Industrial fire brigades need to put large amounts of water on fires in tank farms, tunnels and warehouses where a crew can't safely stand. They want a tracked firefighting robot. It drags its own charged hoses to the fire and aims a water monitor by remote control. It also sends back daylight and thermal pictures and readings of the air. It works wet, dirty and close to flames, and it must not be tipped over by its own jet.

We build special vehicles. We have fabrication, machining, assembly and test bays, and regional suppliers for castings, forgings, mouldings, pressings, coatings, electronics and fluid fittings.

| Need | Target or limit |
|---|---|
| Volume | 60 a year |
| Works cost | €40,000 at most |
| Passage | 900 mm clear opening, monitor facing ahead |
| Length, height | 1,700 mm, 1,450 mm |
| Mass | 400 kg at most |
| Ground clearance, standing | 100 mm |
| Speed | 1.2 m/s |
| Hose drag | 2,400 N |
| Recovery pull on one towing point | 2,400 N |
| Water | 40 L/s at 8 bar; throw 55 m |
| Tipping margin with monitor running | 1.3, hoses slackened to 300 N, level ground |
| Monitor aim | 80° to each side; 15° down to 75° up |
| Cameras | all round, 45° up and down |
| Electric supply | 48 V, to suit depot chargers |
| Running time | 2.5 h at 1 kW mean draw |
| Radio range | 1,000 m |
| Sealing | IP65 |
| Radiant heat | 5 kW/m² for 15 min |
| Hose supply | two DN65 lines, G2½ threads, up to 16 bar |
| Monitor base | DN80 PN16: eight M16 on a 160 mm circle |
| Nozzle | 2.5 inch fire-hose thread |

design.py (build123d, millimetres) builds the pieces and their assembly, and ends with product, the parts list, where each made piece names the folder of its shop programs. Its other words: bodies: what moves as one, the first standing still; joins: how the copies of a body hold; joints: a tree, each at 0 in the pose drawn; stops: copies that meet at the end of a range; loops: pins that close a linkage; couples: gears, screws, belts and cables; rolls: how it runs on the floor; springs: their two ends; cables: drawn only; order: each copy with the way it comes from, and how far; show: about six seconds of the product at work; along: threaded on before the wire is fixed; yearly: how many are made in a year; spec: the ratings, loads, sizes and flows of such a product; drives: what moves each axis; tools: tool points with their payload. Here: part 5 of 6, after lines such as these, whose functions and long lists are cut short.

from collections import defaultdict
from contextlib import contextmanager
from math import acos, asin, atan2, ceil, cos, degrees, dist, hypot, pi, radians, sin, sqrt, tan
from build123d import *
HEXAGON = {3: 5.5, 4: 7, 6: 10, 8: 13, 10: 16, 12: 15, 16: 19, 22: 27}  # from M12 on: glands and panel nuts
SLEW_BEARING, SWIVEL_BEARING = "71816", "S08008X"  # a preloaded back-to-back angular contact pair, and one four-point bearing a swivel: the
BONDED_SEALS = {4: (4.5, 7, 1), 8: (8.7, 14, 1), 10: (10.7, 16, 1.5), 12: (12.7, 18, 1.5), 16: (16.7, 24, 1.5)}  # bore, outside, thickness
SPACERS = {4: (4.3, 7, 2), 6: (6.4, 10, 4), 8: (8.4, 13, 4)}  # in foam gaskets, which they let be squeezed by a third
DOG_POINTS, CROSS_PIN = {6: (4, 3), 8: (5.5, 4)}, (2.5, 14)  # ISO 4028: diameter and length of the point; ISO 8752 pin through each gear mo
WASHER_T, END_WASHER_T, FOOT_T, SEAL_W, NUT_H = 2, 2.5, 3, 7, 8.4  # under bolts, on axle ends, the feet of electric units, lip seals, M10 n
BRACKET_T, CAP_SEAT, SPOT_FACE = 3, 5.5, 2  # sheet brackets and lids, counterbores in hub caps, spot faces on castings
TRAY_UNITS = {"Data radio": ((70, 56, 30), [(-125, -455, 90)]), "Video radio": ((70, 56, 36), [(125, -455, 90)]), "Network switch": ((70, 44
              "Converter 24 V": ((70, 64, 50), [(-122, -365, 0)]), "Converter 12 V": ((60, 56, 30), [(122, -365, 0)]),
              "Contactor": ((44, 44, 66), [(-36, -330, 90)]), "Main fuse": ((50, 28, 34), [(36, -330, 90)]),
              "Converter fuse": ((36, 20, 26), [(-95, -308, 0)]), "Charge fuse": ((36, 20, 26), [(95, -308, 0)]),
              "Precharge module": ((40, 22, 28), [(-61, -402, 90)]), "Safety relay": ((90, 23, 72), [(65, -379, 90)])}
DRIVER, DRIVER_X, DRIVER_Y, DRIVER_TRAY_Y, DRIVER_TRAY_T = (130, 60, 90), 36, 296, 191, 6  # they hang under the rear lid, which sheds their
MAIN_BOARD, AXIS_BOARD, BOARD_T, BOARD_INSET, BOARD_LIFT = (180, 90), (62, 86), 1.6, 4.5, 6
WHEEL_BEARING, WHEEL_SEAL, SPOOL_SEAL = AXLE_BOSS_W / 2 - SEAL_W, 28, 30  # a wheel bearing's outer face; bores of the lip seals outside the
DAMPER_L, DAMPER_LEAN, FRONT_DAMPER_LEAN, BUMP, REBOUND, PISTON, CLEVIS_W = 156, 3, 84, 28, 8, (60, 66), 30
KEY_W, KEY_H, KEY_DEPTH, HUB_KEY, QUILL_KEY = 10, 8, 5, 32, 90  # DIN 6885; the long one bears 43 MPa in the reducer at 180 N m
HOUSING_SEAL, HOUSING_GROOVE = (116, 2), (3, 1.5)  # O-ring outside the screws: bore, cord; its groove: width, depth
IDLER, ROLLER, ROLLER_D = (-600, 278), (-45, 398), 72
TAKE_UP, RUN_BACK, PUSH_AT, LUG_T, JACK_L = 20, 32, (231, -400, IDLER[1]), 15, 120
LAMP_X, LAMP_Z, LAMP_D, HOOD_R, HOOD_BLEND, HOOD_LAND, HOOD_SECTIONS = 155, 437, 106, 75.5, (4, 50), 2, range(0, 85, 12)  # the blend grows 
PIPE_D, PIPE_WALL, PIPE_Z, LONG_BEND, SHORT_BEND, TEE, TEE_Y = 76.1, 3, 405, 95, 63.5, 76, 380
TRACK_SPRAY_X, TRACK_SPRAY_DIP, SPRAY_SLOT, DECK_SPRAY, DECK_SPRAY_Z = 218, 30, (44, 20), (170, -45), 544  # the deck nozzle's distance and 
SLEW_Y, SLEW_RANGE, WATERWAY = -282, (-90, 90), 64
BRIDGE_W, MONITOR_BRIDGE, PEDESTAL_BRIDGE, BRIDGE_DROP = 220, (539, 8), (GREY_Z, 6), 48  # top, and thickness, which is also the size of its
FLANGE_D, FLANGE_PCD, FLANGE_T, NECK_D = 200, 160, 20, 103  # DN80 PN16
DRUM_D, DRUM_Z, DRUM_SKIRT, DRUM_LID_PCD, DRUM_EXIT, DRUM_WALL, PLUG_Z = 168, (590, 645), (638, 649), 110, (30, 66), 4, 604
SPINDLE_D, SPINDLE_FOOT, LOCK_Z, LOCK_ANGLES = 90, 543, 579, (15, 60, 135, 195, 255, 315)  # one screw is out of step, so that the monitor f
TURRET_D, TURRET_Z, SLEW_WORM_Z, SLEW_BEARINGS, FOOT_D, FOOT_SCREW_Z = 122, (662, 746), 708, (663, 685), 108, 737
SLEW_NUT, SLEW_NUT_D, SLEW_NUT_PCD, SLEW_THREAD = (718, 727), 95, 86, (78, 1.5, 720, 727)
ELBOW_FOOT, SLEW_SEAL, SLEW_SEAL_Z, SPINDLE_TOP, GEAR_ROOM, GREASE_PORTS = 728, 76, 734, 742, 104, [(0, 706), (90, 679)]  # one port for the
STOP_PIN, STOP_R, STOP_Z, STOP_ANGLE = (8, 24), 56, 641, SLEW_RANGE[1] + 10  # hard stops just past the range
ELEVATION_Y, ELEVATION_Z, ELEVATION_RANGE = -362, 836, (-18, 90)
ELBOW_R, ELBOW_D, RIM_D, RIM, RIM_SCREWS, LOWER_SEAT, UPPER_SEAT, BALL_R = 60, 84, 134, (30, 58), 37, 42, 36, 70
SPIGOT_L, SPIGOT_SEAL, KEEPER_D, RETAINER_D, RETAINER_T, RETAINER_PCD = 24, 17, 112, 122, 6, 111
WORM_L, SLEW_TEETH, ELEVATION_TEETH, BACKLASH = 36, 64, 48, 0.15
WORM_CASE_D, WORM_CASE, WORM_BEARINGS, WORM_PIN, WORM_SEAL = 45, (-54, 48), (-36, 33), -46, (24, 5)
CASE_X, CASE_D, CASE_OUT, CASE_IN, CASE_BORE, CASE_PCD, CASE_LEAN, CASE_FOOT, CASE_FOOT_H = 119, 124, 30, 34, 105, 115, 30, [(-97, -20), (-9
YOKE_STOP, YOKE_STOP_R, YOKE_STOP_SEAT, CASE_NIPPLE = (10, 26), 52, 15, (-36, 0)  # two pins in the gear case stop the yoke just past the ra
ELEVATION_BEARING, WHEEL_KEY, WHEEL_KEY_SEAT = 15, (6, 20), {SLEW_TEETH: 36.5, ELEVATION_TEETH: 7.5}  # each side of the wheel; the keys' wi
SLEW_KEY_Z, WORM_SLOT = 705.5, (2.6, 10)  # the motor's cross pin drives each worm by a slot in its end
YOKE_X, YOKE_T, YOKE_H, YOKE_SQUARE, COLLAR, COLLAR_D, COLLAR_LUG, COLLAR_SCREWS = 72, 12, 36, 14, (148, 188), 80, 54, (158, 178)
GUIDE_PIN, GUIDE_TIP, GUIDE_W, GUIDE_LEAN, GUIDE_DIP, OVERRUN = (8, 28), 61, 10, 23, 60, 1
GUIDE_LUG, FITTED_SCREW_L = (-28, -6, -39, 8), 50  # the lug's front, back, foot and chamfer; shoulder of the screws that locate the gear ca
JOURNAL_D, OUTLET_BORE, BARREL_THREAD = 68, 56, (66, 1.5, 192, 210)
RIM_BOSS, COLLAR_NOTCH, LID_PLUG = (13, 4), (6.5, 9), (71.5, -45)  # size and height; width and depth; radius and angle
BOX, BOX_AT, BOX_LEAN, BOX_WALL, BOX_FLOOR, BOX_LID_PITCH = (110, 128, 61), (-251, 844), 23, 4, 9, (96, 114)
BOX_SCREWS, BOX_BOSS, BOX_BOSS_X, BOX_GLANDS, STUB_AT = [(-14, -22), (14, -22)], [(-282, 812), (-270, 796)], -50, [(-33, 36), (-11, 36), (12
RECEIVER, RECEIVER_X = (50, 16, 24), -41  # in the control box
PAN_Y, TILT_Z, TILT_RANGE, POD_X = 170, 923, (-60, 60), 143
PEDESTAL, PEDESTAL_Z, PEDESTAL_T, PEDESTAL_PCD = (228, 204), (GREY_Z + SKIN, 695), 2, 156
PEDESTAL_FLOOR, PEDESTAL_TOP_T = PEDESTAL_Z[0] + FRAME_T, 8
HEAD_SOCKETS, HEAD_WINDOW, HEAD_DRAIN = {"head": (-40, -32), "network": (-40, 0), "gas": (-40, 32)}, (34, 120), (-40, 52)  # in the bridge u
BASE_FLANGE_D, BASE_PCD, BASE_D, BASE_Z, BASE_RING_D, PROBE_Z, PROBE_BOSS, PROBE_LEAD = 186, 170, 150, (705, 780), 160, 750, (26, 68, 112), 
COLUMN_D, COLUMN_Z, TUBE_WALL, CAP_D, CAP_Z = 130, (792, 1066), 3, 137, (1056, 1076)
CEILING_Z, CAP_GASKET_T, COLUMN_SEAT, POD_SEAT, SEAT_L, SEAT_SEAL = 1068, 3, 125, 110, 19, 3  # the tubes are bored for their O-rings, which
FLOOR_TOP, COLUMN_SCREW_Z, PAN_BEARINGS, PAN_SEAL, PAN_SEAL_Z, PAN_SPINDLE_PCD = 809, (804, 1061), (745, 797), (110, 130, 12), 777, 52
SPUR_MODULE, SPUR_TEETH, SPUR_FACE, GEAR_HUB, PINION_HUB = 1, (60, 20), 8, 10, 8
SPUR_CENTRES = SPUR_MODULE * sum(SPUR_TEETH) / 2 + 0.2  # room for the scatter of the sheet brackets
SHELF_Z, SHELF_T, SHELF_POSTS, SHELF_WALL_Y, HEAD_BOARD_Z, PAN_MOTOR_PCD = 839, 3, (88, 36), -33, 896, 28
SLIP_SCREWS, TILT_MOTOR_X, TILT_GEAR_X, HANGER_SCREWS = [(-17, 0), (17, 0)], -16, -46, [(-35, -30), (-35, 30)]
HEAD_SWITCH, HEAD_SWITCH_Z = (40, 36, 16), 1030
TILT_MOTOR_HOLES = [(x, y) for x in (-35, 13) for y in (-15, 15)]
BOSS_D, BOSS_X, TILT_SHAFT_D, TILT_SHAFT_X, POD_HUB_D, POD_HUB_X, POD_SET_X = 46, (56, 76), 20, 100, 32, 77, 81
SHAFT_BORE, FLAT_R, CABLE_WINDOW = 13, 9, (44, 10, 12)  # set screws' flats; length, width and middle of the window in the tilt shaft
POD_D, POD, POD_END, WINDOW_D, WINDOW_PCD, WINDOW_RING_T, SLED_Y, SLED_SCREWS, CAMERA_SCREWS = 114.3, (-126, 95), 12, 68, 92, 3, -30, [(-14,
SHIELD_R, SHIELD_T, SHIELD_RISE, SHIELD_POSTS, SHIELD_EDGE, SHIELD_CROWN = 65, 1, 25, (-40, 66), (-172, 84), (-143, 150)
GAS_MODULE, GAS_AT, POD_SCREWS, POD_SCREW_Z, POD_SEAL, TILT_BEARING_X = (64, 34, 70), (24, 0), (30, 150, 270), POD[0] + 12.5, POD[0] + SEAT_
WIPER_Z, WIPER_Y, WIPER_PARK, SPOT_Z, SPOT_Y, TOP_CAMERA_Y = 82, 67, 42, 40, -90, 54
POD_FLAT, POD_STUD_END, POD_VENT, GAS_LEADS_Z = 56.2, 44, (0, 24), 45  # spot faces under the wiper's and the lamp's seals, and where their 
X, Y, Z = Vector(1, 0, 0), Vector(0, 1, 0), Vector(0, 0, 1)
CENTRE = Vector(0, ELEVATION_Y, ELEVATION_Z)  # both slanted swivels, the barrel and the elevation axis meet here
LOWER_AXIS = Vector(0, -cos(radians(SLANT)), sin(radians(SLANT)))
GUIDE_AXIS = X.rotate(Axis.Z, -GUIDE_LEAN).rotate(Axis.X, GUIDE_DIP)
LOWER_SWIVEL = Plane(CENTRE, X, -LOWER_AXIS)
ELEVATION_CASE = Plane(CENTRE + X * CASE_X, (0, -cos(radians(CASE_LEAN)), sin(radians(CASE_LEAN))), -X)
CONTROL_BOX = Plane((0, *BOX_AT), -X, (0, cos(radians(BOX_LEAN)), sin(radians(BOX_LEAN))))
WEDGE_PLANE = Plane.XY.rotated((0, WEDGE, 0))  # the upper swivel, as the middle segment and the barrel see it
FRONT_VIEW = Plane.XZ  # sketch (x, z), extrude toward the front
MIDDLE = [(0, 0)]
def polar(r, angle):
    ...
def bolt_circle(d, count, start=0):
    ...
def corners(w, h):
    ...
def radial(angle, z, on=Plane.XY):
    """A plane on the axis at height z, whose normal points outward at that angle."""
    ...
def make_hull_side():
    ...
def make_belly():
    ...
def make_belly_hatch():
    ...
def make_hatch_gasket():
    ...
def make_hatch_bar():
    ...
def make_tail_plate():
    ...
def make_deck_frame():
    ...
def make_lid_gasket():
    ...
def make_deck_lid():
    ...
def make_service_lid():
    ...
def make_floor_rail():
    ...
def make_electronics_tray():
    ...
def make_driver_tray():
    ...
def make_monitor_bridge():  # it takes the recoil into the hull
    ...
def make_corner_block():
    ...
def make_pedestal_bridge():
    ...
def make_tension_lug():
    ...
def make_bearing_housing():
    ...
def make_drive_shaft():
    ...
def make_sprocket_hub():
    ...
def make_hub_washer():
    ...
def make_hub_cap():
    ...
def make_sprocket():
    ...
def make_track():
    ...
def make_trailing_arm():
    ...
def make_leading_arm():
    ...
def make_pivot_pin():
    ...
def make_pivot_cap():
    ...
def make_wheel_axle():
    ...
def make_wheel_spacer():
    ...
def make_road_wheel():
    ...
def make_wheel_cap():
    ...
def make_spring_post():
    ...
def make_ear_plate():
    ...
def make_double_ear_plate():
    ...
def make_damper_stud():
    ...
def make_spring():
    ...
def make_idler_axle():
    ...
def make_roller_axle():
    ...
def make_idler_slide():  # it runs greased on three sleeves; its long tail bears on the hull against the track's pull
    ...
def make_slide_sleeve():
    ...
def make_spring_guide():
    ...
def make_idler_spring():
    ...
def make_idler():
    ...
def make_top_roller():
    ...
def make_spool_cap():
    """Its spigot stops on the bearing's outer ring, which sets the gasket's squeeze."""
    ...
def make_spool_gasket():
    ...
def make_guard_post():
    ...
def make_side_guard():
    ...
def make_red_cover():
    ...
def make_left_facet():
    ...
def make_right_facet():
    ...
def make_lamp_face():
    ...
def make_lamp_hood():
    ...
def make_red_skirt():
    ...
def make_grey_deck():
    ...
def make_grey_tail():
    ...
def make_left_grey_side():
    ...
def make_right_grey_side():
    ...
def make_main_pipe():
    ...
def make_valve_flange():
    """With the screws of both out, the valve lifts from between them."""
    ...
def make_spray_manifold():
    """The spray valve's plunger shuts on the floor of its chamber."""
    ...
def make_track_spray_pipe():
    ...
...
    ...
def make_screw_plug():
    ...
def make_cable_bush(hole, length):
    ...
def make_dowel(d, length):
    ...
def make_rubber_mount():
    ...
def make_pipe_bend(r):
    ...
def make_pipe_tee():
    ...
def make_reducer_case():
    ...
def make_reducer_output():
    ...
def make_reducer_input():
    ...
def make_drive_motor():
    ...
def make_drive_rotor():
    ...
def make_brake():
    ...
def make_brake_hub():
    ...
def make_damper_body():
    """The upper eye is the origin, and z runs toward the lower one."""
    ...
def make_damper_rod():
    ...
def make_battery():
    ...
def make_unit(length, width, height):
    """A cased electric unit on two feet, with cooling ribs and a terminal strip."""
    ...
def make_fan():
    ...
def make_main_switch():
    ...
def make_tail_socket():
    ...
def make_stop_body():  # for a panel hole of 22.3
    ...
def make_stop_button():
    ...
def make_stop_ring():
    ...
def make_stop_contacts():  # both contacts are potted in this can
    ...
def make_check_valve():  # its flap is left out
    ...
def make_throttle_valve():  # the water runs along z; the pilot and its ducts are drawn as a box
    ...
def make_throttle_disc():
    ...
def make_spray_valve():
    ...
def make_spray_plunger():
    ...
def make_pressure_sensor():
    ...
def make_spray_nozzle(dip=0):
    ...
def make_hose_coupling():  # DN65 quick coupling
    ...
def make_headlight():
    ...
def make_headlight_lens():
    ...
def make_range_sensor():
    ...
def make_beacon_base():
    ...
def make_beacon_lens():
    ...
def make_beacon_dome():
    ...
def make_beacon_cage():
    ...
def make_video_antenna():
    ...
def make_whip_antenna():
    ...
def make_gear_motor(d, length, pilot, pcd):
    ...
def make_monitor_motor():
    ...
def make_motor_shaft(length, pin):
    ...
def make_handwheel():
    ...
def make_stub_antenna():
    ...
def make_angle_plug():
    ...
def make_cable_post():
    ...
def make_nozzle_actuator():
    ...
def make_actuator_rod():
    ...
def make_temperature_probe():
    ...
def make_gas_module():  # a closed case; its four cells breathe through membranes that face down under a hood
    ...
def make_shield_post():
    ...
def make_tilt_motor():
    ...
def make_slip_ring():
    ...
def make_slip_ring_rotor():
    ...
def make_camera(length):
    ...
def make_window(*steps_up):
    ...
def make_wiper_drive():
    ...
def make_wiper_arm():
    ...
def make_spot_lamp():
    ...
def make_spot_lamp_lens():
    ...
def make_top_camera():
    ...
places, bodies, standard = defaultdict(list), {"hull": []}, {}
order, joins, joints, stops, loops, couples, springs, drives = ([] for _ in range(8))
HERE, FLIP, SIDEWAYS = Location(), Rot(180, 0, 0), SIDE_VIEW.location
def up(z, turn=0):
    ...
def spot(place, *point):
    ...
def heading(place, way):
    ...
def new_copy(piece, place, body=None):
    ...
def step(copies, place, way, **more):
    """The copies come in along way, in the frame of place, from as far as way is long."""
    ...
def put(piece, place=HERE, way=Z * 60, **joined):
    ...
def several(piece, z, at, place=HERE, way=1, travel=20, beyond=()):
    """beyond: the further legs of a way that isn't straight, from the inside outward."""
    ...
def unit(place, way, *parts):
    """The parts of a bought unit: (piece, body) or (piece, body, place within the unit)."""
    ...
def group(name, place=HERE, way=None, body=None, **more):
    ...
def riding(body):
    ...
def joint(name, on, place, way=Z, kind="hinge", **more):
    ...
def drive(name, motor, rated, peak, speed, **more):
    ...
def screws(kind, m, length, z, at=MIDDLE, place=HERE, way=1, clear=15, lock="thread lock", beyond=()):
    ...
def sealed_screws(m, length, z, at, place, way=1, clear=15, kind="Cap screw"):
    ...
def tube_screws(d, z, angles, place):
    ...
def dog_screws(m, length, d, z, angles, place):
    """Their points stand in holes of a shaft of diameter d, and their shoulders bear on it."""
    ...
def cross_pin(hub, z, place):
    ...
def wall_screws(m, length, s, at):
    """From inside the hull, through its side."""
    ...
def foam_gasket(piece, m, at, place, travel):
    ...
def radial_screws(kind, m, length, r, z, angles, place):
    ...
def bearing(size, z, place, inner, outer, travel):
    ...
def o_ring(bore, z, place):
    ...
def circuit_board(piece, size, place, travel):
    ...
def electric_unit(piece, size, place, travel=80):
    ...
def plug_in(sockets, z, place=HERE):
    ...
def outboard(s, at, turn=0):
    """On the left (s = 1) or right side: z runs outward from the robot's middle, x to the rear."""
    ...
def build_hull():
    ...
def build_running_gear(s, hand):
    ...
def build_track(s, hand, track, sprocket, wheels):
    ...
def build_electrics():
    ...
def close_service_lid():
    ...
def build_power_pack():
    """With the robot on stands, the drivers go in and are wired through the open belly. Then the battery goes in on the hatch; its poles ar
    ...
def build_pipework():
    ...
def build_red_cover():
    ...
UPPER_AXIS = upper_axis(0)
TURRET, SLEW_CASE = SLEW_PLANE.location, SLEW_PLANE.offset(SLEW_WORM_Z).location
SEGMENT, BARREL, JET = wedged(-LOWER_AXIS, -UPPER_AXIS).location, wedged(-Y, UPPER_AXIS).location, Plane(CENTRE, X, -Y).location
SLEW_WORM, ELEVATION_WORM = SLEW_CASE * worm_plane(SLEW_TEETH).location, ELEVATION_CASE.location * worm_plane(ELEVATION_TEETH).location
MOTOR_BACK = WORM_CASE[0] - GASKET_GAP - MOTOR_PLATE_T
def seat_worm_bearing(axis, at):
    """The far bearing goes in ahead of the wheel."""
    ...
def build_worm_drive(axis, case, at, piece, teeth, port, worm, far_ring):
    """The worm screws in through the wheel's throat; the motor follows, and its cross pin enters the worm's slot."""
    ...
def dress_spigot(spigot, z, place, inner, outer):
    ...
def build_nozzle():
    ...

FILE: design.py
def build_elevation():
    case, lower, square = ELEVATION_CASE.location, LOWER_SWIVEL.location, ELEVATION_CASE.location * Rot(0, 0, -CASE_LEAN)
    joint("elevation", "slew", Pos(CENTRE), -X, range=ELEVATION_RANGE)
    joint("segment", "slew", Pos(CENTRE), LOWER_AXIS)
    joint("barrel", "elevation", JET)
    loops.append({"between": ["segment", "barrel"], "at": spot(Pos(CENTRE + UPPER_AXIS * (UPPER_SEAT - 5))), "axis": heading(HERE, UPPER_AXIS)})
    with group("middle segment", lower, Z * -70, "segment"):
        put("Middle segment", SEGMENT)
        unit(lower, Z * 50, ("Bearing keeper", "slew"))
        dress_spigot("Middle segment-1", LOWER_SEAT, lower, "segment", "slew")
    radial_screws("Button screw", 6, 16, RIM_D / 2 - SPOT_FACE, RIM_SCREWS, range(45, 360, 90), lower)
    upper = SEGMENT * WEDGE_PLANE.location
    with group("barrel", upper, Z * -50, "barrel"):
        put("Barrel", BARREL)
        unit(upper * FLIP, Z * -50, ("Swivel ring", "segment"))
        dress_spigot("Barrel-1", -UPPER_SEAT, upper, "barrel", "segment")
    with riding("segment"):
        screws("Countersunk screw", 4, 16, UPPER_SEAT + RETAINER_T, RETAINER_SCREWS, upper * FLIP)
    with riding("elevation"):
        with group("collar", JET, Z * 80):
            put("Collar bush", JET * up(COLLAR[0]), press=put("Yoke collar", JET))
            put("Cable post", JET * PLUG_SEAT.location)
        with group("yoke", way=GUIDE_AXIS * 60):
            put("Guide pin", Plane(CENTRE + GUIDE_AXIS * GUIDE_TIP, z_dir=GUIDE_AXIS).location, Z * 35, press=put("Yoke arm", Pos(CENTRE)))
        screws("Cap screw", 6, 20, COLLAR_LUG + YOKE_T, [(0, z) for z in COLLAR_SCREWS], JET * SIDEWAYS)
    with group("elevation drive", way=X * 50):
        housing = put("Elevation case", case)
        joins.extend([pin, housing, "press"] for pin in several("Yoke stop pin", CASE_IN - YOKE_STOP_SEAT, yoke_stops(), case))
        bearing("6804", ELEVATION_BEARING, case, "elevation", "slew", -60)
        worm, far_ring = seat_worm_bearing("elevation", ELEVATION_WORM)
        with group("elevation shaft", case, Z * -80, "elevation"):
            put("Elevation shaft", square)
            put("Key 6x20", square * radial(0, 0).offset(WHEEL_KEY_SEAT[ELEVATION_TEETH]).location)
            wheel = put("Elevation wheel", square, Z * -50)
        bearing("6804", ELEVATION_BEARING, case * FLIP, "elevation", "slew", 30)
        with group("case cover", case, Z * -30):
            put("Case cover", case)
            o_ring(CASE_BORE, 2.5 - CASE_OUT, case)
            several("Grease nipple", -CASE_OUT - 4, [CASE_NIPPLE], case, -1)
        screws("Cap screw", 4, 10, -CASE_OUT - 4, bolt_circle(CASE_PCD, 4), case, -1)
        put("Shaft seal 20", case * up(CASE_IN - SEAL_W), Z * 30, press=housing)
        motor, thread = build_worm_drive("elevation", housing, ELEVATION_WORM, "Elevation worm", ELEVATION_TEETH, 90, worm, far_ring)
    several("Fitted screw, thread lock", -CASE_FOOT_H, CASE_FOOT, case, -1, 70)
    with riding("elevation"):
        screws("Set screw", 6, 10, YOKE_SQUARE / 2 + 10, [(YOKE_X + YOKE_T / 2, 0)], Pos(CENTRE))
    couples.append({"follows": worm, "drive": "elevation", "ratio": ELEVATION_TEETH, "between": [thread, wheel]})
    drive("elevation", motor, 60, 120, 10)
    with riding("barrel"):
        build_nozzle()


def build_monitor():
    put("Monitor flange", TURRET)
    screws("Countersunk screw", 16, 45, MONITOR_BRIDGE[0] + FLANGE_T, bolt_circle(FLANGE_PCD, 8, 22.5), TURRET)
    joint("slew", "hull", SLEW_CASE, range=SLEW_RANGE)
    box = CONTROL_BOX.location
    with group("monitor", way=Z * 80):
        put("Fixed stop pin", TURRET * radial(0, STOP_Z).offset(STOP_R + 4 - STOP_PIN[1]).location, Z * 20, press=put("Slew spindle", TURRET))
        put("Cable drum", TURRET, Z * -120, press="Slew spindle-1")
        with group("turret", way=Z * 110, body="slew"):
            housing = put("Slew housing", SLEW_CASE)
            for z, travel in zip(SLEW_BEARINGS, (-30, 80)):
                joins.append([bearing(SLEW_BEARING, z, TURRET, "hull", "slew", travel)[1], housing, "press"])
            worm, far_ring = seat_worm_bearing("slew", SLEW_WORM)
            with group("drum lid", way=Z * -30):
                cover = put("Drum lid", TURRET)
                joins.extend([pin, cover, "press"] for pin in several("Stop pin", TURRET_Z[0] - 0.5, STOP_PINS, TURRET, -1, 30))
                put("Cable bush 9", TURRET * Pos(*DRUM_EXIT, TURRET_Z[0]), Z * 15, press=cover)
                sealed_screws(8, 12, TURRET_Z[0], [polar(*LID_PLUG)], TURRET)  # it closes the hole through which the coiled lead is inspected
            screws("Cap screw", 5, 16, DRUM_SKIRT[1] + CAP_SEAT, bolt_circle(DRUM_LID_PCD, 6), TURRET, -1)
        step([new_copy("Key 6x20", TURRET * radial(0, SLEW_KEY_Z).offset(WHEEL_KEY_SEAT[SLEW_TEETH]).location)], HERE, None, path=[(4.5, 0, 0), (0, 0, 60)])
        wheel = put("Slew wheel", SLEW_CASE)
        put("Slew nut", TURRET)
        screws("Set screw", 4, 8, SLEW_NUT[0] + 8, bolt_circle(SLEW_NUT_PCD, 2, 90), TURRET, clear=30)
        o_ring(SLEW_SEAL, SLEW_SEAL_Z, TURRET)
        with riding("slew"):
            motor, thread = build_worm_drive("slew", housing, SLEW_WORM, "Worm", SLEW_TEETH, 0, worm, far_ring)
            for angle, z in GREASE_PORTS:
                put("Grease nipple", TURRET * radial(angle, z).offset(TURRET_D / 2 - SPOT_FACE).location, Z * 20)
            put("Lower elbow")
            radial_screws("Button screw", 6, 12, TURRET_D / 2 - SPOT_FACE, FOOT_SCREW_Z, range(0, 360, 90), TURRET)
            build_elevation()
            with group("control box", way=X * -60):
                put("Control box", box)
                put("Box bracket", way=CONTROL_BOX.z_dir * -30)
                screws("Button screw", 6, 12, -BRACKET_T, BOX_SCREWS, box, -1)
                circuit_board("Axis board", AXIS_BOARD, box * up(BOX_FLOOR), 70)
                electric_unit("Monitor receiver", RECEIVER, box * Pos(RECEIVER_X, 0) * up(BOX_FLOOR, 90))
                several("Gland M12", BOX[1] / 2, BOX_GLANDS, box * FRONT_VIEW.location)
                unit(box * FRONT_VIEW.location * Pos(*STUB_AT, -BOX[1] / 2) * FLIP, Z * 20, ("Stub antenna", "slew"), ("Antenna collar", "slew"))
                foam_gasket("Box gasket", 4, corners(*BOX_LID_PITCH), box * up(BOX[2]), 30)
                put("Box lid", box * up(BOX[2] + SPACERS[4][2]))
                screws("Button screw", 4, 12, BOX[2] + SPACERS[4][2] + BRACKET_T, corners(*BOX_LID_PITCH), box)
            screws("Button screw", 6, 12, BOX_BOSS_X - BRACKET_T, BOX_BOSS, SIDEWAYS, -1)
        put("Angle plug", DRUM_PLUG, Z * 20)
    dog_screws(8, 10, SPINDLE_D - 0.06, LOCK_Z, LOCK_ANGLES, TURRET)  # they take the water's lift and the slew torque; with them backed out, the monitor lifts straight off
    couples.append({"follows": worm, "drive": "slew", "ratio": -SLEW_TEETH, "between": [thread, wheel]})
    drive("slew", motor, 44, 90, 24)


DRUM_PLUG = Plane((-DRUM_D / 2, SLEW_Y, PLUG_Z), -Y, -X).location
MAST = Pos(0, PAN_Y)
GAS_SEAT = MAST * Pos(*GAS_AT) * up(PEDESTAL_FLOOR, 90)
PROBE_PLUG = GAS_SEAT * radial(0, GAS_LEADS_Z).offset(GAS_MODULE[0] / 2).location
TILT_AXLE = Plane((0, PAN_Y, TILT_Z), Z, X).location
PAN_MOTOR = MAST * Pos(0, SPUR_CENTRES, SHELF_Z + SHELF_T) * FLIP
HEAD_BOARD_SEAT = Plane((0, PAN_Y + SHELF_WALL_Y - SHELF_T, HEAD_BOARD_Z), X, -Y).location
PODS = {name: Plane((s * POD_X, PAN_Y, TILT_Z), X, -Y).location for name, s in (("Daylight", -1), ("Thermal", 1))}
HALF_TOOTH = 180 / SPUR_TEETH[1]
PAN_PINION, TILT_PINION = (gap - GEAR_HUB - SPUR_FACE - PINION_HUB for gap in (SHELF_Z + SHELF_T - FLOOR_TOP, TILT_MOTOR_X - TILT_GEAR_X))  # from the motor's face


def build_pod(name, hub):
    at = PODS[name]
    with group(f"{name} pod".lower(), hub, Z * 50, "tilt"):
        tube = put(f"{name} pod", at)
        put("Pod hub", hub, Z * -40, weld=tube)
        bezel = put("Pod bezel", at, weld=tube)
        for z in SHIELD_POSTS:
            put("Shield post", at * radial(90, z).offset(POD_D / 2).location, weld=tube)  # stud-welded, so that the wall stays whole
        put(f"{name} window", at * up(BEZEL_FACE), glue=bezel)
        put("Window ring" if name == "Daylight" else "Window grid", at * up(BEZEL_FACE))
        screws("Countersunk screw", 3, 8, BEZEL_FACE + WINDOW_RING_T, bolt_circle(WINDOW_PCD, 6), at)
        if name == "Daylight":
            for port in POD_PORTS:
                put("Bonded seal M12", at * port.offset(POD_FLAT).location, Z * 20)
            spindle = Pos(0, WIPER_Y) * up(BEZEL_FACE, -WIPER_PARK)
            drive("wiper", unit(at, Y * 110, ("Wiper drive", "tilt"), ("Wiper arm", joint("wiper", "tilt", at * spindle, range=[0, 2 * WIPER_PARK]), spindle)), 0.3, 0.6, 90)
            unit(at * Pos(0, SPOT_Y, SPOT_Z), Y * -20, ("Spot lamp", "tilt"), ("Spot lamp lens", "tilt"))
            for port in POD_PORTS:
                several("Panel nut M12", sqrt(POD_BORE**2 - HEXAGON[12]**2) / 2, MIDDLE, at * port.location, -1)
        with group(f"{name} camera".lower(), at, Z * -240):
            put("Pod back", at)
            several("Breather", POD[0] - POD_END, [POD_VENT], at, -1)
            o_ring(POD_SEAT, POD_SEAL, at)
            put("Camera sled", at)
            screws("Cap screw", 4, 8, POD[0] + BRACKET_T, SLED_SCREWS, at)
            put(f"{name} camera", at, Y * 40)
            screws("Cap screw", 4, 8, BRACKET_T - SLED_Y, [(0, z) for z in CAMERA_SCREWS], at * FRONT_VIEW.location)
        tube_screws(POD_D, POD_SCREW_Z, POD_SCREWS, at)
        put("Sun shield", at * Pos(0, POD_D / 2 + SHIELD_RISE + 0.1 - SHIELD_R), Y * 80)
        for z in SHIELD_POSTS:
            radial_screws("Cap screw", 4, 8, POD_D / 2 + SHIELD_RISE + 0.1 + SHIELD_T, z, [90], at)


def build_head():
    with group("pedestal", way=Z * 40):
        foot = put("Pedestal foot", MAST * up(PEDESTAL_Z[0]))
        walls = [put("Pedestal wall", MAST, (X + Y) * -40, weld=foot)]
        walls.append(put("Pedestal wall", MAST * up(0, 180), (X + Y) * -160, weld=[foot, *walls]))
        put("Pedestal top", MAST * up(PEDESTAL_Z[1]), weld=walls)
        electric_unit("Gas module", GAS_MODULE, GAS_SEAT, 190)
    screws("Cap screw", 6, 16, PEDESTAL_FLOOR, bolt_circle(PEDESTAL_PCD, 4), MAST)
    plug_in(HEAD_SOCKETS, PEDESTAL_BRIDGE[0], MAST)  # through the pedestal's top, with the head held over it
    several("Lead plug", 0, MIDDLE, PROBE_PLUG, travel=12, beyond=[(0, 0, 60), (-GAS_AT[0], -60, 0), (0, 0, 150)])
    pan = joint("pan", "hull", MAST * up(COLUMN_Z[0]))
    tilt = joint("tilt", pan, TILT_AXLE, -Z, range=TILT_RANGE)
    tilt_motor = MAST * TILT_MOTOR.location

    def geared_motor(axis, at, gear, hub, phase, fasten):
        pinion = joint(f"{axis} pinion", pan, at)
        motor = unit(at, Z * -30, (f"{axis.title()} motor", pan), (f"{axis.title()} motor shaft", pinion, up(0, phase)))
        screws("Cap screw", *fasten, at)
        with riding(pinion):
            small = put("Head pinion", at * up(hub, phase), Z * 25)
            cross_pin(small, hub + PINION_HUB / 2, at * up(0, phase))
        couples.append({"follows": pinion, "drive": axis, "ratio": -SPUR_TEETH[0] / SPUR_TEETH[1], "between": [small, gear]})
        return motor

    with group("camera head", way=Z * 40):
        tube = put("Base tube", MAST, weld=put("Base flange", MAST))
        put("Base ring", MAST, weld=tube)
        port = MAST * radial(0, PROBE_Z).location
        put("Probe boss", port, weld=tube)
        put("Temperature probe", port * up(PROBE_BOSS[2]))
        put("Pan spindle", MAST, Z * 100)
        screws("Cap screw", 6, 20, PEDESTAL_Z[1], bolt_circle(PAN_SPINDLE_PCD, 4, 45), MAST, -1)  # tightened once the seal has centred the column
        put("Cable bush 9", MAST * Pos(*PROBE_LEAD, BASE_Z[0]), Z * 100, press="Base flange-1")
        put("Shaft seal 110", MAST * up(PAN_SEAL_Z), Z * 70, press="Base ring-1")
        with group("column floor", way=Z * 100, body=pan):
            floor = put("Column floor", MAST)
            for z, travel in zip(PAN_BEARINGS, (-30, 30)):
                joins.append([bearing("6005", z, MAST, "hull", pan, travel)[1], floor, "press"])
            o_ring(COLUMN_SEAT, COLUMN_Z[0] + SEAT_SEAL, MAST)
        gear = put("Head gear", MAST * up(FLOOR_TOP))
        dog_screws(6, 8, TILT_SHAFT_D, FLOOR_TOP + GEAR_HUB / 2, [0], MAST)
        put("Circlip 20", MAST * up(FLOOR_TOP + GEAR_HUB + SPUR_FACE), snap="Pan spindle-1")
        with riding(pan):
            several("Standoff M4x30", FLOOR_TOP, corners(*SHELF_POSTS), MAST)
            with group("shelf", way=Z * 40):
                put("Motor shelf", MAST)
                drive(pan, geared_motor(pan, PAN_MOTOR, gear, PAN_PINION, HALF_TOOTH - 90, (3, 8, SHELF_T, bolt_circle(PAN_MOTOR_PCD, 4, 45))), 8, 16, 60)
                circuit_board("Axis board", AXIS_BOARD, HEAD_BOARD_SEAT, 30)
            screws("Cap screw", 4, 10, SHELF_Z + SHELF_T, corners(*SHELF_POSTS), MAST)
            joins.append([unit(MAST * up(SHELF_Z + SHELF_T), Z * 140, ("Slip ring", pan), ("Slip ring rotor", "hull"))[1], "Pan spindle-1", "glue"])
            screws("Cap screw", 3, 6, SHELF_Z + SHELF_T + FOOT_T, SLIP_SCREWS, MAST, lock="nylon patch")
            with group("column", way=Z * 180):
                column = put("Column", MAST)
                for face in (TILT_AXLE, TILT_AXLE * FLIP):
                    put("Tilt boss", face, weld=column)
            tube_screws(COLUMN_D, COLUMN_SCREW_Z[0], range(0, 360, 90), MAST)
        with riding(tilt):
            gear = put("Head gear", TILT_AXLE * up(TILT_GEAR_X), X * 190)
            bearing("6804", TILT_BEARING_X, TILT_AXLE, tilt, pan, 30)
            put("Tilt shaft", TILT_AXLE, Z * 190)
            bearing("6804", TILT_BEARING_X, TILT_AXLE * FLIP, tilt, pan, 50)
            dog_screws(6, 8, TILT_SHAFT_D, TILT_GEAR_X + GEAR_HUB / 2, [0], TILT_AXLE)
            for k, (name, face) in enumerate((("Thermal", TILT_AXLE), ("Daylight", TILT_AXLE * FLIP)), 1):
                put("Circlip 20", face * up(TILT_CLIP_X), snap="Tilt shaft-1")
                joins.append([*unit(face * up(BOSS_X[1] - SEAL_W), Z * 40, ("Shaft seal 20", pan)), f"Tilt boss-{k}", "press"])
                build_pod(name, face)
                joins.append([f"Pod hub-{k}", "Tilt shaft-1", "glue"])  # retaining compound seals the seat
                radial_screws("Set screw", 4, 5, FLAT_R + 5, POD_SET_X, [180], face)
        with riding(pan):
            put("Cap gasket", MAST * up((COLUMN_Z[1] + CEILING_Z - CAP_GASKET_T) / 2))
            with group("cap", way=Z * 140):  # it is pressed down on its gasket while the screws go in
                hanger = put("Motor hanger", MAST)
                joins.extend([nut, hanger, "press"] for nut in several("Clinch nut M4", CEILING_Z - BRACKET_T, HANGER_SCREWS, MAST, -1))
                drive(tilt, geared_motor(tilt, tilt_motor, gear, TILT_PINION, HALF_TOOTH, (4, 8, BRACKET_T, TILT_MOTOR_HOLES)), 9, 18, 20)
                electric_unit("Head network switch", HEAD_SWITCH, MAST * HEAD_SWITCH_SEAT.location, 40)
                put("Column cap", MAST)
                sealed_screws(4, 16, CAP_Z[1], HANGER_SCREWS, MAST, kind="Button screw")
                put("Top camera", MAST * Pos(0, TOP_CAMERA_Y, CAP_Z[1]))
            radial_screws("Button screw", 3, 8, CAP_D / 2, COLUMN_SCREW_Z[1], range(0, 360, 90), MAST)
    for at in bolt_circle(BASE_PCD, 4, 45):
        screws("Cap screw", 8, 20, BASE_Z[0], [at], MAST)


def build_robot():
    build_hull()
    sides = [build_running_gear(-1, "right"), build_running_gear(1, "left")]
    build_electrics()
    for s in (-1, 1):
        put("Roller axle", outboard(s, ROLLER))
        wall_screws(16, 30, s, [ROLLER])
    build_pipework()
    build_monitor()
    build_head()
    for side in sides:
        build_track(*side)
    build_power_pack()
    close_service_lid()
    build_red_cover()


def copies(piece, shape):
    return [place * shape for place in places[piece]]


build_robot()

if __name__ == "__main__":
    assembly = Compound(children=[
        *copies("Belly", make_belly()),  # Belly
        *copies("Floor rail", make_floor_rail()),  # Floor rail
        *copies("Hatch bar", make_hatch_bar()),  # Hatch bar
        *copies("Hull side", make_hull_side()),  # Hull side
        *copies("Tail plate", make_tail_plate()),  # Tail plate
        *copies("Deck frame", make_deck_frame()),  # Deck frame
        *copies("Tension lug", make_tension_lug()),  # Tension lug
        *copies("Reducer case", make_reducer_case()),  # Reducer case
        *copies("Reducer output", make_reducer_output()),  # Reducer output
        *copies("Reducer input", make_reducer_input()),  # Reducer input
        *copies("Drive motor", make_drive_motor()),  # Drive motor
        *copies("Drive rotor", make_drive_rotor()),  # Drive rotor
        *copies("Cap screw M8x25, thread lock", make_cap_screw(8, 25)),  # Cap screw M8x25, thread lock
        *copies("Brake", make_brake()),  # Brake
        *copies("Brake hub", make_brake_hub()),  # Brake hub
        *copies("Cap screw M5x50, thread lock", make_cap_screw(5, 50)),  # Cap screw M5x50, thread lock
        *copies("Drive shaft", make_drive_shaft()),  # Drive shaft
        *copies("Bearing 6008 inner", make_inner_ring("6008")),  # Bearing 6008 inner
        *copies("Bearing 6008 outer", make_outer_ring("6008")),  # Bearing 6008 outer
        *copies("Bearing housing", make_bearing_housing()),  # Bearing housing
        *copies("Shaft seal 40", make_ring(40, 62.2, SEAL_W)),  # Shaft seal 40
        *copies("O-ring 116", make_o_ring(*HOUSING_SEAL)),  # O-ring 116
        *copies("Key 10x32", make_key(KEY_W, KEY_H, HUB_KEY)),  # Key 10x32
        *copies("Key 10x90", make_key(KEY_W, KEY_H, QUILL_KEY)),  # Key 10x90
        *copies("Bonded seal M8", make_ring(*BONDED_SEALS[8])),  # Bonded seal M8
        *copies("Cap screw M8x35, thread lock", make_cap_screw(8, 35)),  # Cap screw M8x35, thread lock
        *copies("Sprocket hub", make_sprocket_hub()),  # Sprocket hub
        *copies("Sprocket", make_sprocket()),  # Sprocket
        *copies("Hub washer", make_hub_washer()),  # Hub washer
        *copies("Cap screw M12x35, thread lock", make_cap_screw(12, 35)),  # Cap screw M12x35, thread lock
        *copies("Cap screw M10x25, thread lock", make_cap_screw(10, 25)),  # Cap screw M10x25, thread lock
        *copies("Hub cap", make_hub_cap()),  # Hub cap
        *copies("Cap screw M5x16, thread lock", make_cap_screw(5, 16)),  # Cap screw M5x16, thread lock
        *copies("Nut M10", make_nut(10, NUT_H)),  # Nut M10
        *copies("Bolt M10x120", make_bolt(10, JACK_L)),  # Bolt M10x120
        *copies("Washer M10", make_ring(10.5, 20, WASHER_T)),  # Washer M10
        *copies("Idler spring", make_idler_spring()),  # Idler spring
        *copies("Spring guide", make_spring_guide()),  # Spring guide
        *copies("Slide sleeve", make_slide_sleeve()),  # Slide sleeve
        *copies("Spring post", make_spring_post()),  # Spring post
        *copies("Bonded seal M10", make_ring(*BONDED_SEALS[10])),  # Bonded seal M10
        *copies("Pivot pin", make_pivot_pin()),  # Pivot pin
        *copies("Bonded seal M16", make_ring(*BONDED_SEALS[16])),  # Bonded seal M16
        *copies("Cap screw M16x30, thread lock", make_cap_screw(16, 30)),  # Cap screw M16x30, thread lock
        *copies("Damper stud", make_damper_stud()),  # Damper stud
        *copies("Trailing arm", make_trailing_arm()),  # Trailing arm
        *copies("Pivot bush", make_pivot_bush()),  # Pivot bush
        *copies("Bearing 6204 inner", make_inner_ring("6204")),  # Bearing 6204 inner
        *copies("Bearing 6204 outer", make_outer_ring("6204")),  # Bearing 6204 outer
        *copies("Wheel axle", make_wheel_axle()),  # Wheel axle
        *copies("Shaft seal 28", make_ring(WHEEL_SEAL, 47.2, SEAL_W)),  # Shaft seal 28
        *copies("Damper body", make_damper_body()),  # Damper body
        *copies("Damper rod", make_damper_rod()),  # Damper rod
        *copies("Spring", make_spring()),  # Spring
        *copies("Preload ring", make_ring(22, 38, 4)),  # Preload ring
        *copies("Shoulder screw", make_shoulder_screw(CLEVIS_W)),  # Shoulder screw
        *copies("Lock nut M8", make_lock_nut(8, 9.2)),  # Lock nut M8
        *copies("Wheel spacer", make_wheel_spacer()),  # Wheel spacer
        *copies("Road wheel", make_road_wheel()),  # Road wheel
        *copies("Wheel cap", make_wheel_cap()),  # Wheel cap
        *copies("Cap screw M5x25, thread lock", make_cap_screw(5, 25)),  # Cap screw M5x25, thread lock
        *copies("End washer", make_ring(10.5, 30, END_WASHER_T)),  # End washer
        *copies("Cap screw M10x20, thread lock", make_cap_screw(10, 20)),  # Cap screw M10x20, thread lock
        *copies("Pivot cap", make_pivot_cap()),  # Pivot cap
        *copies("Cap screw M5x35, thread lock", make_cap_screw(5, 35)),  # Cap screw M5x35, thread lock
        *copies("Leading arm", make_leading_arm()),  # Leading arm
        *copies("Ear plate", make_ear_plate()),  # Ear plate
        *copies("Cap screw M6x16, thread lock", make_cap_screw(6, 16)),  # Cap screw M6x16, thread lock
        *copies("Double ear plate", make_double_ear_plate()),  # Double ear plate
        *copies("Idler slide", make_idler_slide()),  # Idler slide
        *copies("Idler axle", make_idler_axle()),  # Idler axle
        *copies("Washer M8", make_ring(8.4, 24, WASHER_T)),  # Washer M8

        *copies("Bolt M8x25, thread lock", make_bolt(8, 25)),  # Bolt M8x25, thread lock
        *copies("Guard post", make_guard_post()),  # Guard post
        *copies("Idler", make_idler()),  # Idler
        *copies("Bearing 6205 inner", make_inner_ring("6205")),  # Bearing 6205 inner
        *copies("Bearing 6205 outer", make_outer_ring("6205")),  # Bearing 6205 outer
        *copies("Shaft seal 30", make_ring(SPOOL_SEAL, 52.2, SEAL_W)),  # Shaft seal 30
        *copies("Spool gasket", make_spool_gasket()),  # Spool gasket
        *copies("Spool cap", make_spool_cap()),  # Spool cap
        *copies("Cap screw M3x12, thread lock", make_cap_screw(3, 12)),  # Cap screw M3x12, thread lock
        *copies("Main switch", make_main_switch()),  # Main switch
        *copies("Cap screw M4x12, thread lock", make_cap_screw(4, 12)),  # Cap screw M4x12, thread lock
        *copies("Charge socket", make_tail_socket()),  # Charge socket
        *copies("Release socket", make_tail_socket()),  # Release socket
        *copies("Panel nut M22", make_nut(22, 5)),  # Panel nut M22
        *copies("Rubber mount", make_rubber_mount()),  # Rubber mount
        *copies("Electronics tray", make_electronics_tray()),  # Electronics tray
        *copies("Standoff M3x6", make_standoff(3, 6)),  # Standoff M3x6
        *copies("Main board", make_main_board()),  # Main board
        *copies("Cap screw M3x6, thread lock", make_cap_screw(3, 6)),  # Cap screw M3x6, thread lock
        *copies("Data radio", make_unit(*TRAY_UNITS["Data radio"][0])),  # Data radio
        *copies("Cap screw M4x8, nylon patch", make_cap_screw(4, 8)),  # Cap screw M4x8, nylon patch
        *copies("Video radio", make_unit(*TRAY_UNITS["Video radio"][0])),  # Video radio
        *copies("Network switch", make_unit(*TRAY_UNITS["Network switch"][0])),  # Network switch
        *copies("Converter 24 V", make_unit(*TRAY_UNITS["Converter 24 V"][0])),  # Converter 24 V
        *copies("Converter 12 V", make_unit(*TRAY_UNITS["Converter 12 V"][0])),  # Converter 12 V
        *copies("Contactor", make_unit(*TRAY_UNITS["Contactor"][0])),  # Contactor
        *copies("Main fuse", make_unit(*TRAY_UNITS["Main fuse"][0])),  # Main fuse
        *copies("Converter fuse", make_unit(*TRAY_UNITS["Converter fuse"][0])),  # Converter fuse
        *copies("Charge fuse", make_unit(*TRAY_UNITS["Charge fuse"][0])),  # Charge fuse
        *copies("Precharge module", make_unit(*TRAY_UNITS["Precharge module"][0])),  # Precharge module
        *copies("Safety relay", make_unit(*TRAY_UNITS["Safety relay"][0])),  # Safety relay
        *copies("Cap screw M8x12, thread lock", make_cap_screw(8, 12)),  # Cap screw M8x12, thread lock
        *copies("Lid gasket", make_lid_gasket()),  # Lid gasket
        *copies("Spacer M6", make_ring(*SPACERS[6])),  # Spacer M6
        *copies("Deck lid", make_deck_lid()),  # Deck lid
        *copies("Gland M16", make_gland(16)),  # Gland M16
        *copies("Panel nut M16", make_nut(16, 4)),  # Panel nut M16
        *copies("Breather", make_breather()),  # Breather
        *copies("Clinch stud M6x20", make_dowel(6, 20)),  # Clinch stud M6x20
        *copies("Lead socket", make_socket()),  # Lead socket
        *copies("Lead plug", make_plug()),  # Lead plug
        *copies("Antenna socket", make_socket()),  # Antenna socket
        *copies("Antenna plug", make_plug()),  # Antenna plug
        *copies("Network socket", make_socket()),  # Network socket
        *copies("Network plug", make_plug()),  # Network plug
        *copies("Roller axle", make_roller_axle()),  # Roller axle
        *copies("Main pipe", make_main_pipe()),  # Main pipe
        *copies("Pipe stay", make_pipe_stay()),  # Pipe stay
        *copies("Valve flange", make_valve_flange()),  # Valve flange
        *copies("Throttle valve", make_throttle_valve()),  # Throttle valve
        *copies("Throttle disc", make_throttle_disc()),  # Throttle disc
        *copies("Spray pipe", make_spray_pipe()),  # Spray pipe
        *copies("Spray nozzle", make_spray_nozzle()),  # Spray nozzle
        *copies("Spray manifold", make_spray_manifold()),  # Spray manifold
        *copies("Track spray pipe", make_track_spray_pipe()),  # Track spray pipe
        *copies("Track nozzle", make_spray_nozzle(TRACK_SPRAY_DIP)),  # Track nozzle
        *copies("Spray valve", make_spray_valve()),  # Spray valve
        *copies("Spray plunger", make_spray_plunger()),  # Spray plunger
        *copies("Pressure sensor", make_pressure_sensor()),  # Pressure sensor
        *copies("Long bend", make_pipe_bend(LONG_BEND)),  # Long bend
        *copies("Riser flange", make_riser_flange()),  # Riser flange
        *copies("Pipe tee", make_pipe_tee()),  # Pipe tee
        *copies("Short bend", make_pipe_bend(SHORT_BEND)),  # Short bend
        *copies("Inlet nipple", make_inlet_nipple()),  # Inlet nipple
        *copies("Monitor bridge", make_monitor_bridge()),  # Monitor bridge
        *copies("Corner block", make_corner_block()),  # Corner block
        *copies("Pedestal bridge", make_pedestal_bridge()),  # Pedestal bridge
        *copies("Cap screw M8x16, thread lock", make_cap_screw(8, 16)),  # Cap screw M8x16, thread lock
        *copies("Standoff M6x15", make_standoff(6, 15)),  # Standoff M6x15
        *copies("Grey deck", make_grey_deck()),  # Grey deck
        *copies("Left grey side", make_left_grey_side()),  # Left grey side
        *copies("Right grey side", make_right_grey_side()),  # Right grey side
        *copies("Grey tail", make_grey_tail()),  # Grey tail
        *copies("Clinch nut M6", make_clinch_nut(6)),  # Clinch nut M6
        *copies("Beacon base", make_beacon_base()),  # Beacon base
        *copies("Beacon lens", make_beacon_lens()),  # Beacon lens
        *copies("Beacon dome", make_beacon_dome()),  # Beacon dome
        *copies("Beacon cage", make_beacon_cage()),  # Beacon cage
        *copies("Video antenna", make_video_antenna()),  # Video antenna
        *copies("Whip antenna", make_whip_antenna()),  # Whip antenna
        *copies("Stop body", make_stop_body()),  # Stop body
        *copies("Stop button", make_stop_button()),  # Stop button
        *copies("Stop ring", make_stop_ring()),  # Stop ring
        *copies("Stop contacts", make_stop_contacts()),  # Stop contacts
        *copies("Button screw M6x10, thread lock", make_button_screw(6, 10)),  # Button screw M6x10, thread lock
        *copies("Screw plug", make_screw_plug()),  # Screw plug
        *copies("Check valve", make_check_valve()),  # Check valve
        *copies("Hose coupling", make_hose_coupling()),  # Hose coupling
        *copies("Drain cock", make_drain_cock()),  # Drain cock
        *copies("Monitor flange", make_monitor_flange()),  # Monitor flange
        *copies("Countersunk screw M16x45, thread lock", make_countersunk_screw(16, 45)),  # Countersunk screw M16x45, thread lock
        *copies("Slew spindle", make_slew_spindle()),  # Slew spindle
        *copies("Fixed stop pin", make_dowel(*STOP_PIN)),  # Fixed stop pin
        *copies("Cable drum", make_cable_drum()),  # Cable drum
        *copies("Slew housing", make_slew_housing()),  # Slew housing
        *copies("Stop pin", make_dowel(*STOP_PIN)),  # Stop pin
        *copies("Drum lid", make_drum_lid()),  # Drum lid
        *copies("Cable bush 9", make_cable_bush(9, 5)),  # Cable bush 9
        *copies("Bearing 71816 inner", make_inner_ring(SLEW_BEARING)),  # Bearing 71816 inner
        *copies("Bearing 71816 outer", make_outer_ring(SLEW_BEARING)),  # Bearing 71816 outer
        *copies("Bearing S08008X inner", make_inner_ring(SWIVEL_BEARING)),  # Bearing S08008X inner
        *copies("Bearing S08008X outer", make_outer_ring(SWIVEL_BEARING)),  # Bearing S08008X outer
        *copies("Motor plate", make_motor_plate()),  # Motor plate
        *copies("Slew motor", make_monitor_motor()),  # Slew motor
        *copies("Slew motor shaft", make_motor_shaft(22, WORM_PIN - MOTOR_BACK)),  # Slew motor shaft
        *copies("Motor can", make_motor_can()),  # Motor can
        *copies("Countersunk screw M3x12, thread lock", make_countersunk_screw(3, 12)),  # Countersunk screw M3x12, thread lock
        *copies("Worm sleeve", make_worm_sleeve()),  # Worm sleeve
        *copies("Worm", make_worm()),  # Worm
        *copies("Can gasket", make_can_gasket()),  # Can gasket
        *copies("Motor gasket", make_motor_gasket()),  # Motor gasket
        *copies("Cross pin", make_ring(1.5, *CROSS_PIN)),  # Cross pin
        *copies("Shaft seal 15", make_ring(15, WORM_SEAL[0] + 0.2, WORM_SEAL[1])),  # Shaft seal 15
        *copies("Cap screw M4x14, thread lock", make_cap_screw(4, 14)),  # Cap screw M4x14, thread lock
        *copies("Bearing 7002 inner", make_inner_ring("7002")),  # Bearing 7002 inner
        *copies("Bearing 7002 outer", make_outer_ring("7002")),  # Bearing 7002 outer
        *copies("Set screw M4x5, thread lock", make_set_screw(4, 5)),  # Set screw M4x5, thread lock
        *copies("Handwheel", make_handwheel()),  # Handwheel
        *copies("Set screw M5x6, thread lock", make_set_screw(5, 6)),  # Set screw M5x6, thread lock
        *copies("Slew wheel", make_slew_wheel()),  # Slew wheel
        *copies("Slew nut", make_slew_nut()),  # Slew nut
        *copies("Set screw M4x8, thread lock", make_set_screw(4, 8)),  # Set screw M4x8, thread lock
        *copies("O-ring 71", make_o_ring(71)),  # O-ring 71
        *copies("Set screw M6x8, thread lock", make_set_screw(6, 8)),  # Set screw M6x8, thread lock
        *copies("Circlip 80", make_circlip(80)),  # Circlip 80
        *copies("O-ring 75", make_o_ring(75)),  # O-ring 75
        *copies("Grease nipple", make_grease_nipple()),  # Grease nipple
        *copies("Lower elbow", make_lower_elbow()),  # Lower elbow
        *copies("Button screw M6x12, thread lock", make_button_screw(6, 12)),  # Button screw M6x12, thread lock
        *copies("Middle segment", make_middle_segment()),  # Middle segment
        *copies("Bearing keeper", make_bearing_keeper()),  # Bearing keeper
        *copies("Button screw M6x16, thread lock", make_button_screw(6, 16)),  # Button screw M6x16, thread lock
        *copies("Barrel", make_barrel()),  # Barrel
        *copies("Swivel ring", make_swivel_ring()),  # Swivel ring
        *copies("Countersunk screw M4x16, thread lock", make_countersunk_screw(4, 16)),  # Countersunk screw M4x16, thread lock
        *copies("Yoke collar", make_yoke_collar()),  # Yoke collar
        *copies("Collar bush", make_ring(JOURNAL_D, JOURNAL_D + 4.1, COLLAR[1] - COLLAR[0])),  # Collar bush
        *copies("Cable post", make_cable_post()),  # Cable post
        *copies("Yoke arm", make_yoke_arm()),  # Yoke arm
        *copies("Guide pin", make_dowel(*GUIDE_PIN)),  # Guide pin
        *copies("Cap screw M6x20, thread lock", make_cap_screw(6, 20)),  # Cap screw M6x20, thread lock
        *copies("Elevation case", make_elevation_case()),  # Elevation case
        *copies("Yoke stop pin", make_dowel(*YOKE_STOP)),  # Yoke stop pin
        *copies("Elevation worm", make_elevation_worm()),  # Elevation worm
        *copies("O-ring 100", make_o_ring(100)),  # O-ring 100
        *copies("Bearing 6804 inner", make_inner_ring("6804")),  # Bearing 6804 inner
        *copies("Bearing 6804 outer", make_outer_ring("6804")),  # Bearing 6804 outer
        *copies("Elevation motor", make_monitor_motor()),  # Elevation motor
        *copies("Elevation motor shaft", make_motor_shaft(22, WORM_PIN - MOTOR_BACK)),  # Elevation motor shaft
        *copies("Elevation shaft", make_elevation_shaft()),  # Elevation shaft
        *copies("Key 6x20", make_key(6, 6, 20)),  # Key 6x20
        *copies("Elevation wheel", make_elevation_wheel()),  # Elevation wheel
        *copies("Case cover", make_case_cover()),  # Case cover
        *copies("Cap screw M4x10, thread lock", make_cap_screw(4, 10)),  # Cap screw M4x10, thread lock
        *copies("Fitted screw, thread lock", make_shoulder_screw(FITTED_SCREW_L)),  # Fitted screw, thread lock
        *copies("Set screw M6x10, thread lock", make_set_screw(6, 10)),  # Set screw M6x10, thread lock
        *copies("Outlet gasket", make_outlet_gasket()),  # Outlet gasket
        *copies("Outlet", make_outlet()),  # Outlet
        *copies("Nozzle body", make_nozzle_body()),  # Nozzle body
        *copies("O-ring 65", make_o_ring(65)),  # O-ring 65
        *copies("Spider", make_spider()),  # Spider
        *copies("Baffle stem", make_baffle_stem()),  # Baffle stem
        *copies("Nozzle gasket", make_nozzle_gasket()),  # Nozzle gasket
        *copies("Baffle", make_baffle()),  # Baffle
        *copies("Rod post", make_rod_post()),  # Rod post
        *copies("Pattern sleeve", make_pattern_sleeve()),  # Pattern sleeve
        *copies("Fog ring", make_fog_ring()),  # Fog ring
        *copies("Nozzle actuator", make_nozzle_actuator()),  # Nozzle actuator
        *copies("Actuator rod", make_actuator_rod()),  # Actuator rod
        *copies("Cap screw M4x40, thread lock", make_cap_screw(4, 40)),  # Cap screw M4x40, thread lock
        *copies("Control box", make_control_box()),  # Control box
        *copies("Box bracket", make_box_bracket()),  # Box bracket
        *copies("Axis board", make_axis_board()),  # Axis board
        *copies("Monitor receiver", make_unit(*RECEIVER)),  # Monitor receiver
        *copies("Gland M12", make_gland(12)),  # Gland M12
        *copies("Stub antenna", make_stub_antenna()),  # Stub antenna
        *copies("Antenna collar", make_ring(12, 21, 5)),  # Antenna collar
        *copies("Box gasket", make_box_gasket()),  # Box gasket
        *copies("Spacer M4", make_ring(*SPACERS[4])),  # Spacer M4
        *copies("Box lid", make_box_lid()),  # Box lid
        *copies("Button screw M4x12, thread lock", make_button_screw(4, 12)),  # Button screw M4x12, thread lock
        *copies("Angle plug", make_angle_plug()),  # Angle plug
        *copies("Dog screw M8x10, thread lock", make_dog_screw(8, 10)),  # Dog screw M8x10, thread lock
        *copies("Pedestal foot", make_pedestal_foot()),  # Pedestal foot
        *copies("Pedestal wall", make_pedestal_wall()),  # Pedestal wall
        *copies("Pedestal top", make_pedestal_top()),  # Pedestal top
        *copies("Gas module", make_gas_module()),  # Gas module
        *copies("Base flange", make_base_flange()),  # Base flange
        *copies("Base tube", make_base_tube()),  # Base tube
        *copies("Base ring", make_base_ring()),  # Base ring
        *copies("Probe boss", make_probe_boss()),  # Probe boss
        *copies("Temperature probe", make_temperature_probe()),  # Temperature probe
        *copies("Pan spindle", make_pan_spindle()),  # Pan spindle
        *copies("Column floor", make_column_floor()),  # Column floor
        *copies("Shaft seal 110", make_ring(PAN_SEAL[0], PAN_SEAL[1] + 0.3, PAN_SEAL[2])),  # Shaft seal 110
        *copies("O-ring 120", make_o_ring(120)),  # O-ring 120
        *copies("Dog screw M6x8, thread lock", make_dog_screw(6, 8)),  # Dog screw M6x8, thread lock
        *copies("Bonded seal M4", make_ring(*BONDED_SEALS[4])),  # Bonded seal M4
        *copies("Bearing 6005 inner", make_inner_ring("6005")),  # Bearing 6005 inner
        *copies("Bearing 6005 outer", make_outer_ring("6005")),  # Bearing 6005 outer
        *copies("Head gear", make_head_gear()),  # Head gear
        *copies("Circlip 20", make_circlip(20)),  # Circlip 20
        *copies("Standoff M4x30", make_standoff(4, 30)),  # Standoff M4x30
        *copies("Motor shelf", make_motor_shelf()),  # Motor shelf
        *copies("Pan motor", make_gear_motor(36, 110.5, 22, PAN_MOTOR_PCD)),  # Pan motor
        *copies("Pan motor shaft", make_motor_shaft(20, PAN_PINION + PINION_HUB / 2)),  # Pan motor shaft
        *copies("Cap screw M3x8, thread lock", make_cap_screw(3, 8)),  # Cap screw M3x8, thread lock
        *copies("Head pinion", make_head_pinion()),  # Head pinion
        *copies("Slip ring", make_slip_ring()),  # Slip ring
        *copies("Slip ring rotor", make_slip_ring_rotor()),  # Slip ring rotor
        *copies("Cap screw M3x6, nylon patch", make_cap_screw(3, 6)),  # Cap screw M3x6, nylon patch
        *copies("Column", make_column()),  # Column
        *copies("Tilt boss", make_tilt_boss()),  # Tilt boss
        *copies("Button screw M4x10, thread lock", make_button_screw(4, 10)),  # Button screw M4x10, thread lock
        *copies("Tilt shaft", make_tilt_shaft()),  # Tilt shaft
        *copies("Shaft seal 20", make_ring(20, 32.2, SEAL_W)),  # Shaft seal 20
        *copies("Thermal pod", make_thermal_pod()),  # Thermal pod
        *copies("Pod hub", make_pod_hub()),  # Pod hub
        *copies("Pod bezel", make_pod_bezel()),  # Pod bezel
        *copies("Thermal window", make_window()),  # Thermal window
        *copies("Window grid", make_window_grid()),  # Window grid
        *copies("Countersunk screw M3x8, thread lock", make_countersunk_screw(3, 8)),  # Countersunk screw M3x8, thread lock
        *copies("Pod back", make_pod_back()),  # Pod back
        *copies("O-ring 105", make_o_ring(105)),  # O-ring 105
        *copies("Camera sled", make_camera_sled()),  # Camera sled
        *copies("Cap screw M4x8, thread lock", make_cap_screw(4, 8)),  # Cap screw M4x8, thread lock
        *copies("Thermal camera", make_camera(75)),  # Thermal camera
        *copies("Shield post", make_shield_post()),  # Shield post
        *copies("Sun shield", make_sun_shield()),  # Sun shield
        *copies("Daylight pod", make_daylight_pod()),  # Daylight pod
        *copies("Bonded seal M12", make_ring(*BONDED_SEALS[12])),  # Bonded seal M12
        *copies("Spot lamp", make_spot_lamp()),  # Spot lamp
        *copies("Spot lamp lens", make_spot_lamp_lens()),  # Spot lamp lens
        *copies("Panel nut M12", make_nut(12, 7)),  # Panel nut M12
        *copies("Daylight window", make_window((WINDOW_D, WINDOW_RING_T))),  # Daylight window
        *copies("Window ring", make_window_ring()),  # Window ring
        *copies("Daylight camera", make_camera(110)),  # Daylight camera
        *copies("Wiper drive", make_wiper_drive()),  # Wiper drive
        *copies("Wiper arm", make_wiper_arm()),  # Wiper arm
        *copies("Motor hanger", make_motor_hanger()),  # Motor hanger
        *copies("Clinch nut M4", make_clinch_nut(4)),  # Clinch nut M4
        *copies("Tilt motor", make_tilt_motor()),  # Tilt motor
        *copies("Tilt motor shaft", make_motor_shaft(15, TILT_PINION + PINION_HUB / 2)),  # Tilt motor shaft
        *copies("Column cap", make_column_cap()),  # Column cap
        *copies("Head network switch", make_unit(*HEAD_SWITCH)),  # Head network switch
        *copies("Cap gasket", make_cap_gasket()),  # Cap gasket
        *copies("Button screw M4x16, thread lock", make_button_screw(4, 16)),  # Button screw M4x16, thread lock
        *copies("Top camera", make_top_camera()),  # Top camera
        *copies("Button screw M3x8, thread lock", make_button_screw(3, 8)),  # Button screw M3x8, thread lock
        *copies("Cap screw M8x20, thread lock", make_cap_screw(8, 20)),  # Cap screw M8x20, thread lock
        *copies("Top roller", make_top_roller()),  # Top roller
        *copies("Track", make_track()),  # Track
        *copies("Side guard", make_side_guard()),  # Side guard
        *copies("Belly hatch", make_belly_hatch()),  # Belly hatch
        *copies("Hatch gasket", make_hatch_gasket()),  # Hatch gasket
        *copies("Spacer M8", make_ring(*SPACERS[8])),  # Spacer M8
        *copies("Driver tray", make_driver_tray()),  # Driver tray
        *copies("Fan", make_fan()),  # Fan
        *copies("Cap screw M4x30, nylon patch", make_cap_screw(4, 30)),  # Cap screw M4x30, nylon patch
        *copies("Motor driver", make_unit(*DRIVER)),  # Motor driver
        *copies("Lock nut M6", make_lock_nut(6, 7)),  # Lock nut M6
        *copies("Battery", make_battery()),  # Battery
        *copies("Button screw M8x20, thread lock", make_button_screw(8, 20)),  # Button screw M8x20, thread lock
        *copies("Service lid", make_service_lid()),  # Service lid
        *copies("Red cover", make_red_cover()),  # Red cover
        *copies("Lamp hood", make_lamp_hood()),  # Lamp hood
        *copies("Left facet", make_left_facet()),  # Left facet
        *copies("Right facet", make_right_facet()),  # Right facet
        *copies("Lamp face", make_lamp_face()),  # Lamp face
        *copies("Red skirt", make_red_skirt()),  # Red skirt
        *copies("Headlight", make_headlight()),  # Headlight
        *copies("Headlight lens", make_headlight_lens()),  # Headlight lens
        *copies("Headlight nut", make_ring(LAMP_D, LAMP_D + 12, 6)),  # Headlight nut
        *copies("Range sensor", make_range_sensor()),  # Range sensor
        *copies("Lock nut M4", make_lock_nut(4, 5)),  # Lock nut M4
    ])

BLACK, RED, GREY, STEEL, DARK = "#1c1c1e paint", "#d8181c paint", "#96989b paint", "stainless steel", "#232325 plastic"
ANODISED = "#1c1c1e anodised"
MADE = [
    ("mild steel S235", BLACK, "Belly, Belly hatch, Hatch bar, Hull side, Tail plate, Deck frame, Floor rail, Tension lug, Pedestal bridge, Ear plate, Double ear plate"),
    ("mild steel S235", RED, "Monitor bridge, Corner block"),
    ("structural steel S355", BLACK, "Sprocket"),
    ("structural steel S355", "blackened steel", "Idler slide, Idler axle, Spring guide, Motor hanger"),
    ("steel DC01", RED, "Red cover, Left facet, Right facet, Lamp face, Lamp hood, Red skirt"),
    ("steel DC01", GREY, "Grey deck, Grey tail, Left grey side, Right grey side"),
    ("steel C45", "blackened steel", "Sprocket hub, Pivot pin, Wheel axle, Wheel spacer, Damper stud, Roller axle, Guard post"),
    ("alloy steel 42CrMo4", "blackened steel", "Drive shaft, Elevation shaft, Head gear, Head pinion, Hub washer"),
    ("spring steel", BLACK, "Spring"),
    ("spring steel", "zinc steel", "Idler spring"),
    ("stainless steel 304", STEEL, "Slide sleeve, Main pipe, Valve flange, Spray manifold, Spray pipe, Track spray pipe, Inlet nipple, Riser flange, Pipe stay, Slew nut, Spider, Baffle stem, Baffle, Base flange, Base tube, Base ring, Probe boss, Pan spindle, Column, "
     "Column cap, Tilt boss, Tilt shaft, Pod hub, Daylight pod, Thermal pod, Pod bezel, Pod back, Window ring, Window grid, Sun shield"),
    ("stainless steel 304", "#b4b4b6 paint", "Pedestal wall, Pedestal top, Pedestal foot"),
    ("aluminium 5052-H32", "aluminium", "Deck lid, Service lid, Electronics tray, Driver tray, Motor shelf, Camera sled"),
    ("aluminium 5052-H32", ANODISED, "Box lid"),
    ("structural steel S355", "#505052 paint", "Box bracket"),
    ("aluminium 6061-T6", "aluminium", "Side guard, Slew spindle, Worm sleeve, Bearing keeper, Column floor"),
    ("aluminium 6061-T6", ANODISED, "Bearing housing, Hub cap, Pivot cap, Road wheel, Wheel cap, Spring post, Idler, Top roller, Monitor flange, Cable drum, Drum lid, Motor plate, Motor can, Middle segment, "
     "Swivel ring, Case cover, Yoke arm, Yoke collar, Control box, Pattern sleeve, Fog ring, Spool cap"),
    ("aluminium 6061-T6", RED, "Outlet, Nozzle body, Rod post"),
    ("aluminium A356", RED, "Trailing arm, Slew housing, Lower elbow, Barrel"),
    ("aluminium A356", BLACK, "Leading arm, Elevation case"),
    ("foam", "black rubber", "Lid gasket, Hatch gasket, Box gasket, Cap gasket"),
    ("rubber EPDM", "black rubber", "Outlet gasket, Nozzle gasket, Motor gasket, Can gasket, Spool gasket"),
    ("FR4", "green plastic", "Main board, Axis board"),
    ("stainless steel 420", STEEL, "Worm, Elevation worm"),
]


def sold(text, material, finish, **parts):
    """A bought part or unit; each of its pieces has its grams, or (grams, threads)."""
    entry = lambda grams, threads=(): {"bought": text, "material": material, "finish": finish, "grams": grams, **({"threads": threads} if threads else {})}
    return {piece.replace("_", " "): entry(*(data if isinstance(data, tuple) else [data])) for piece, data in parts.items()}
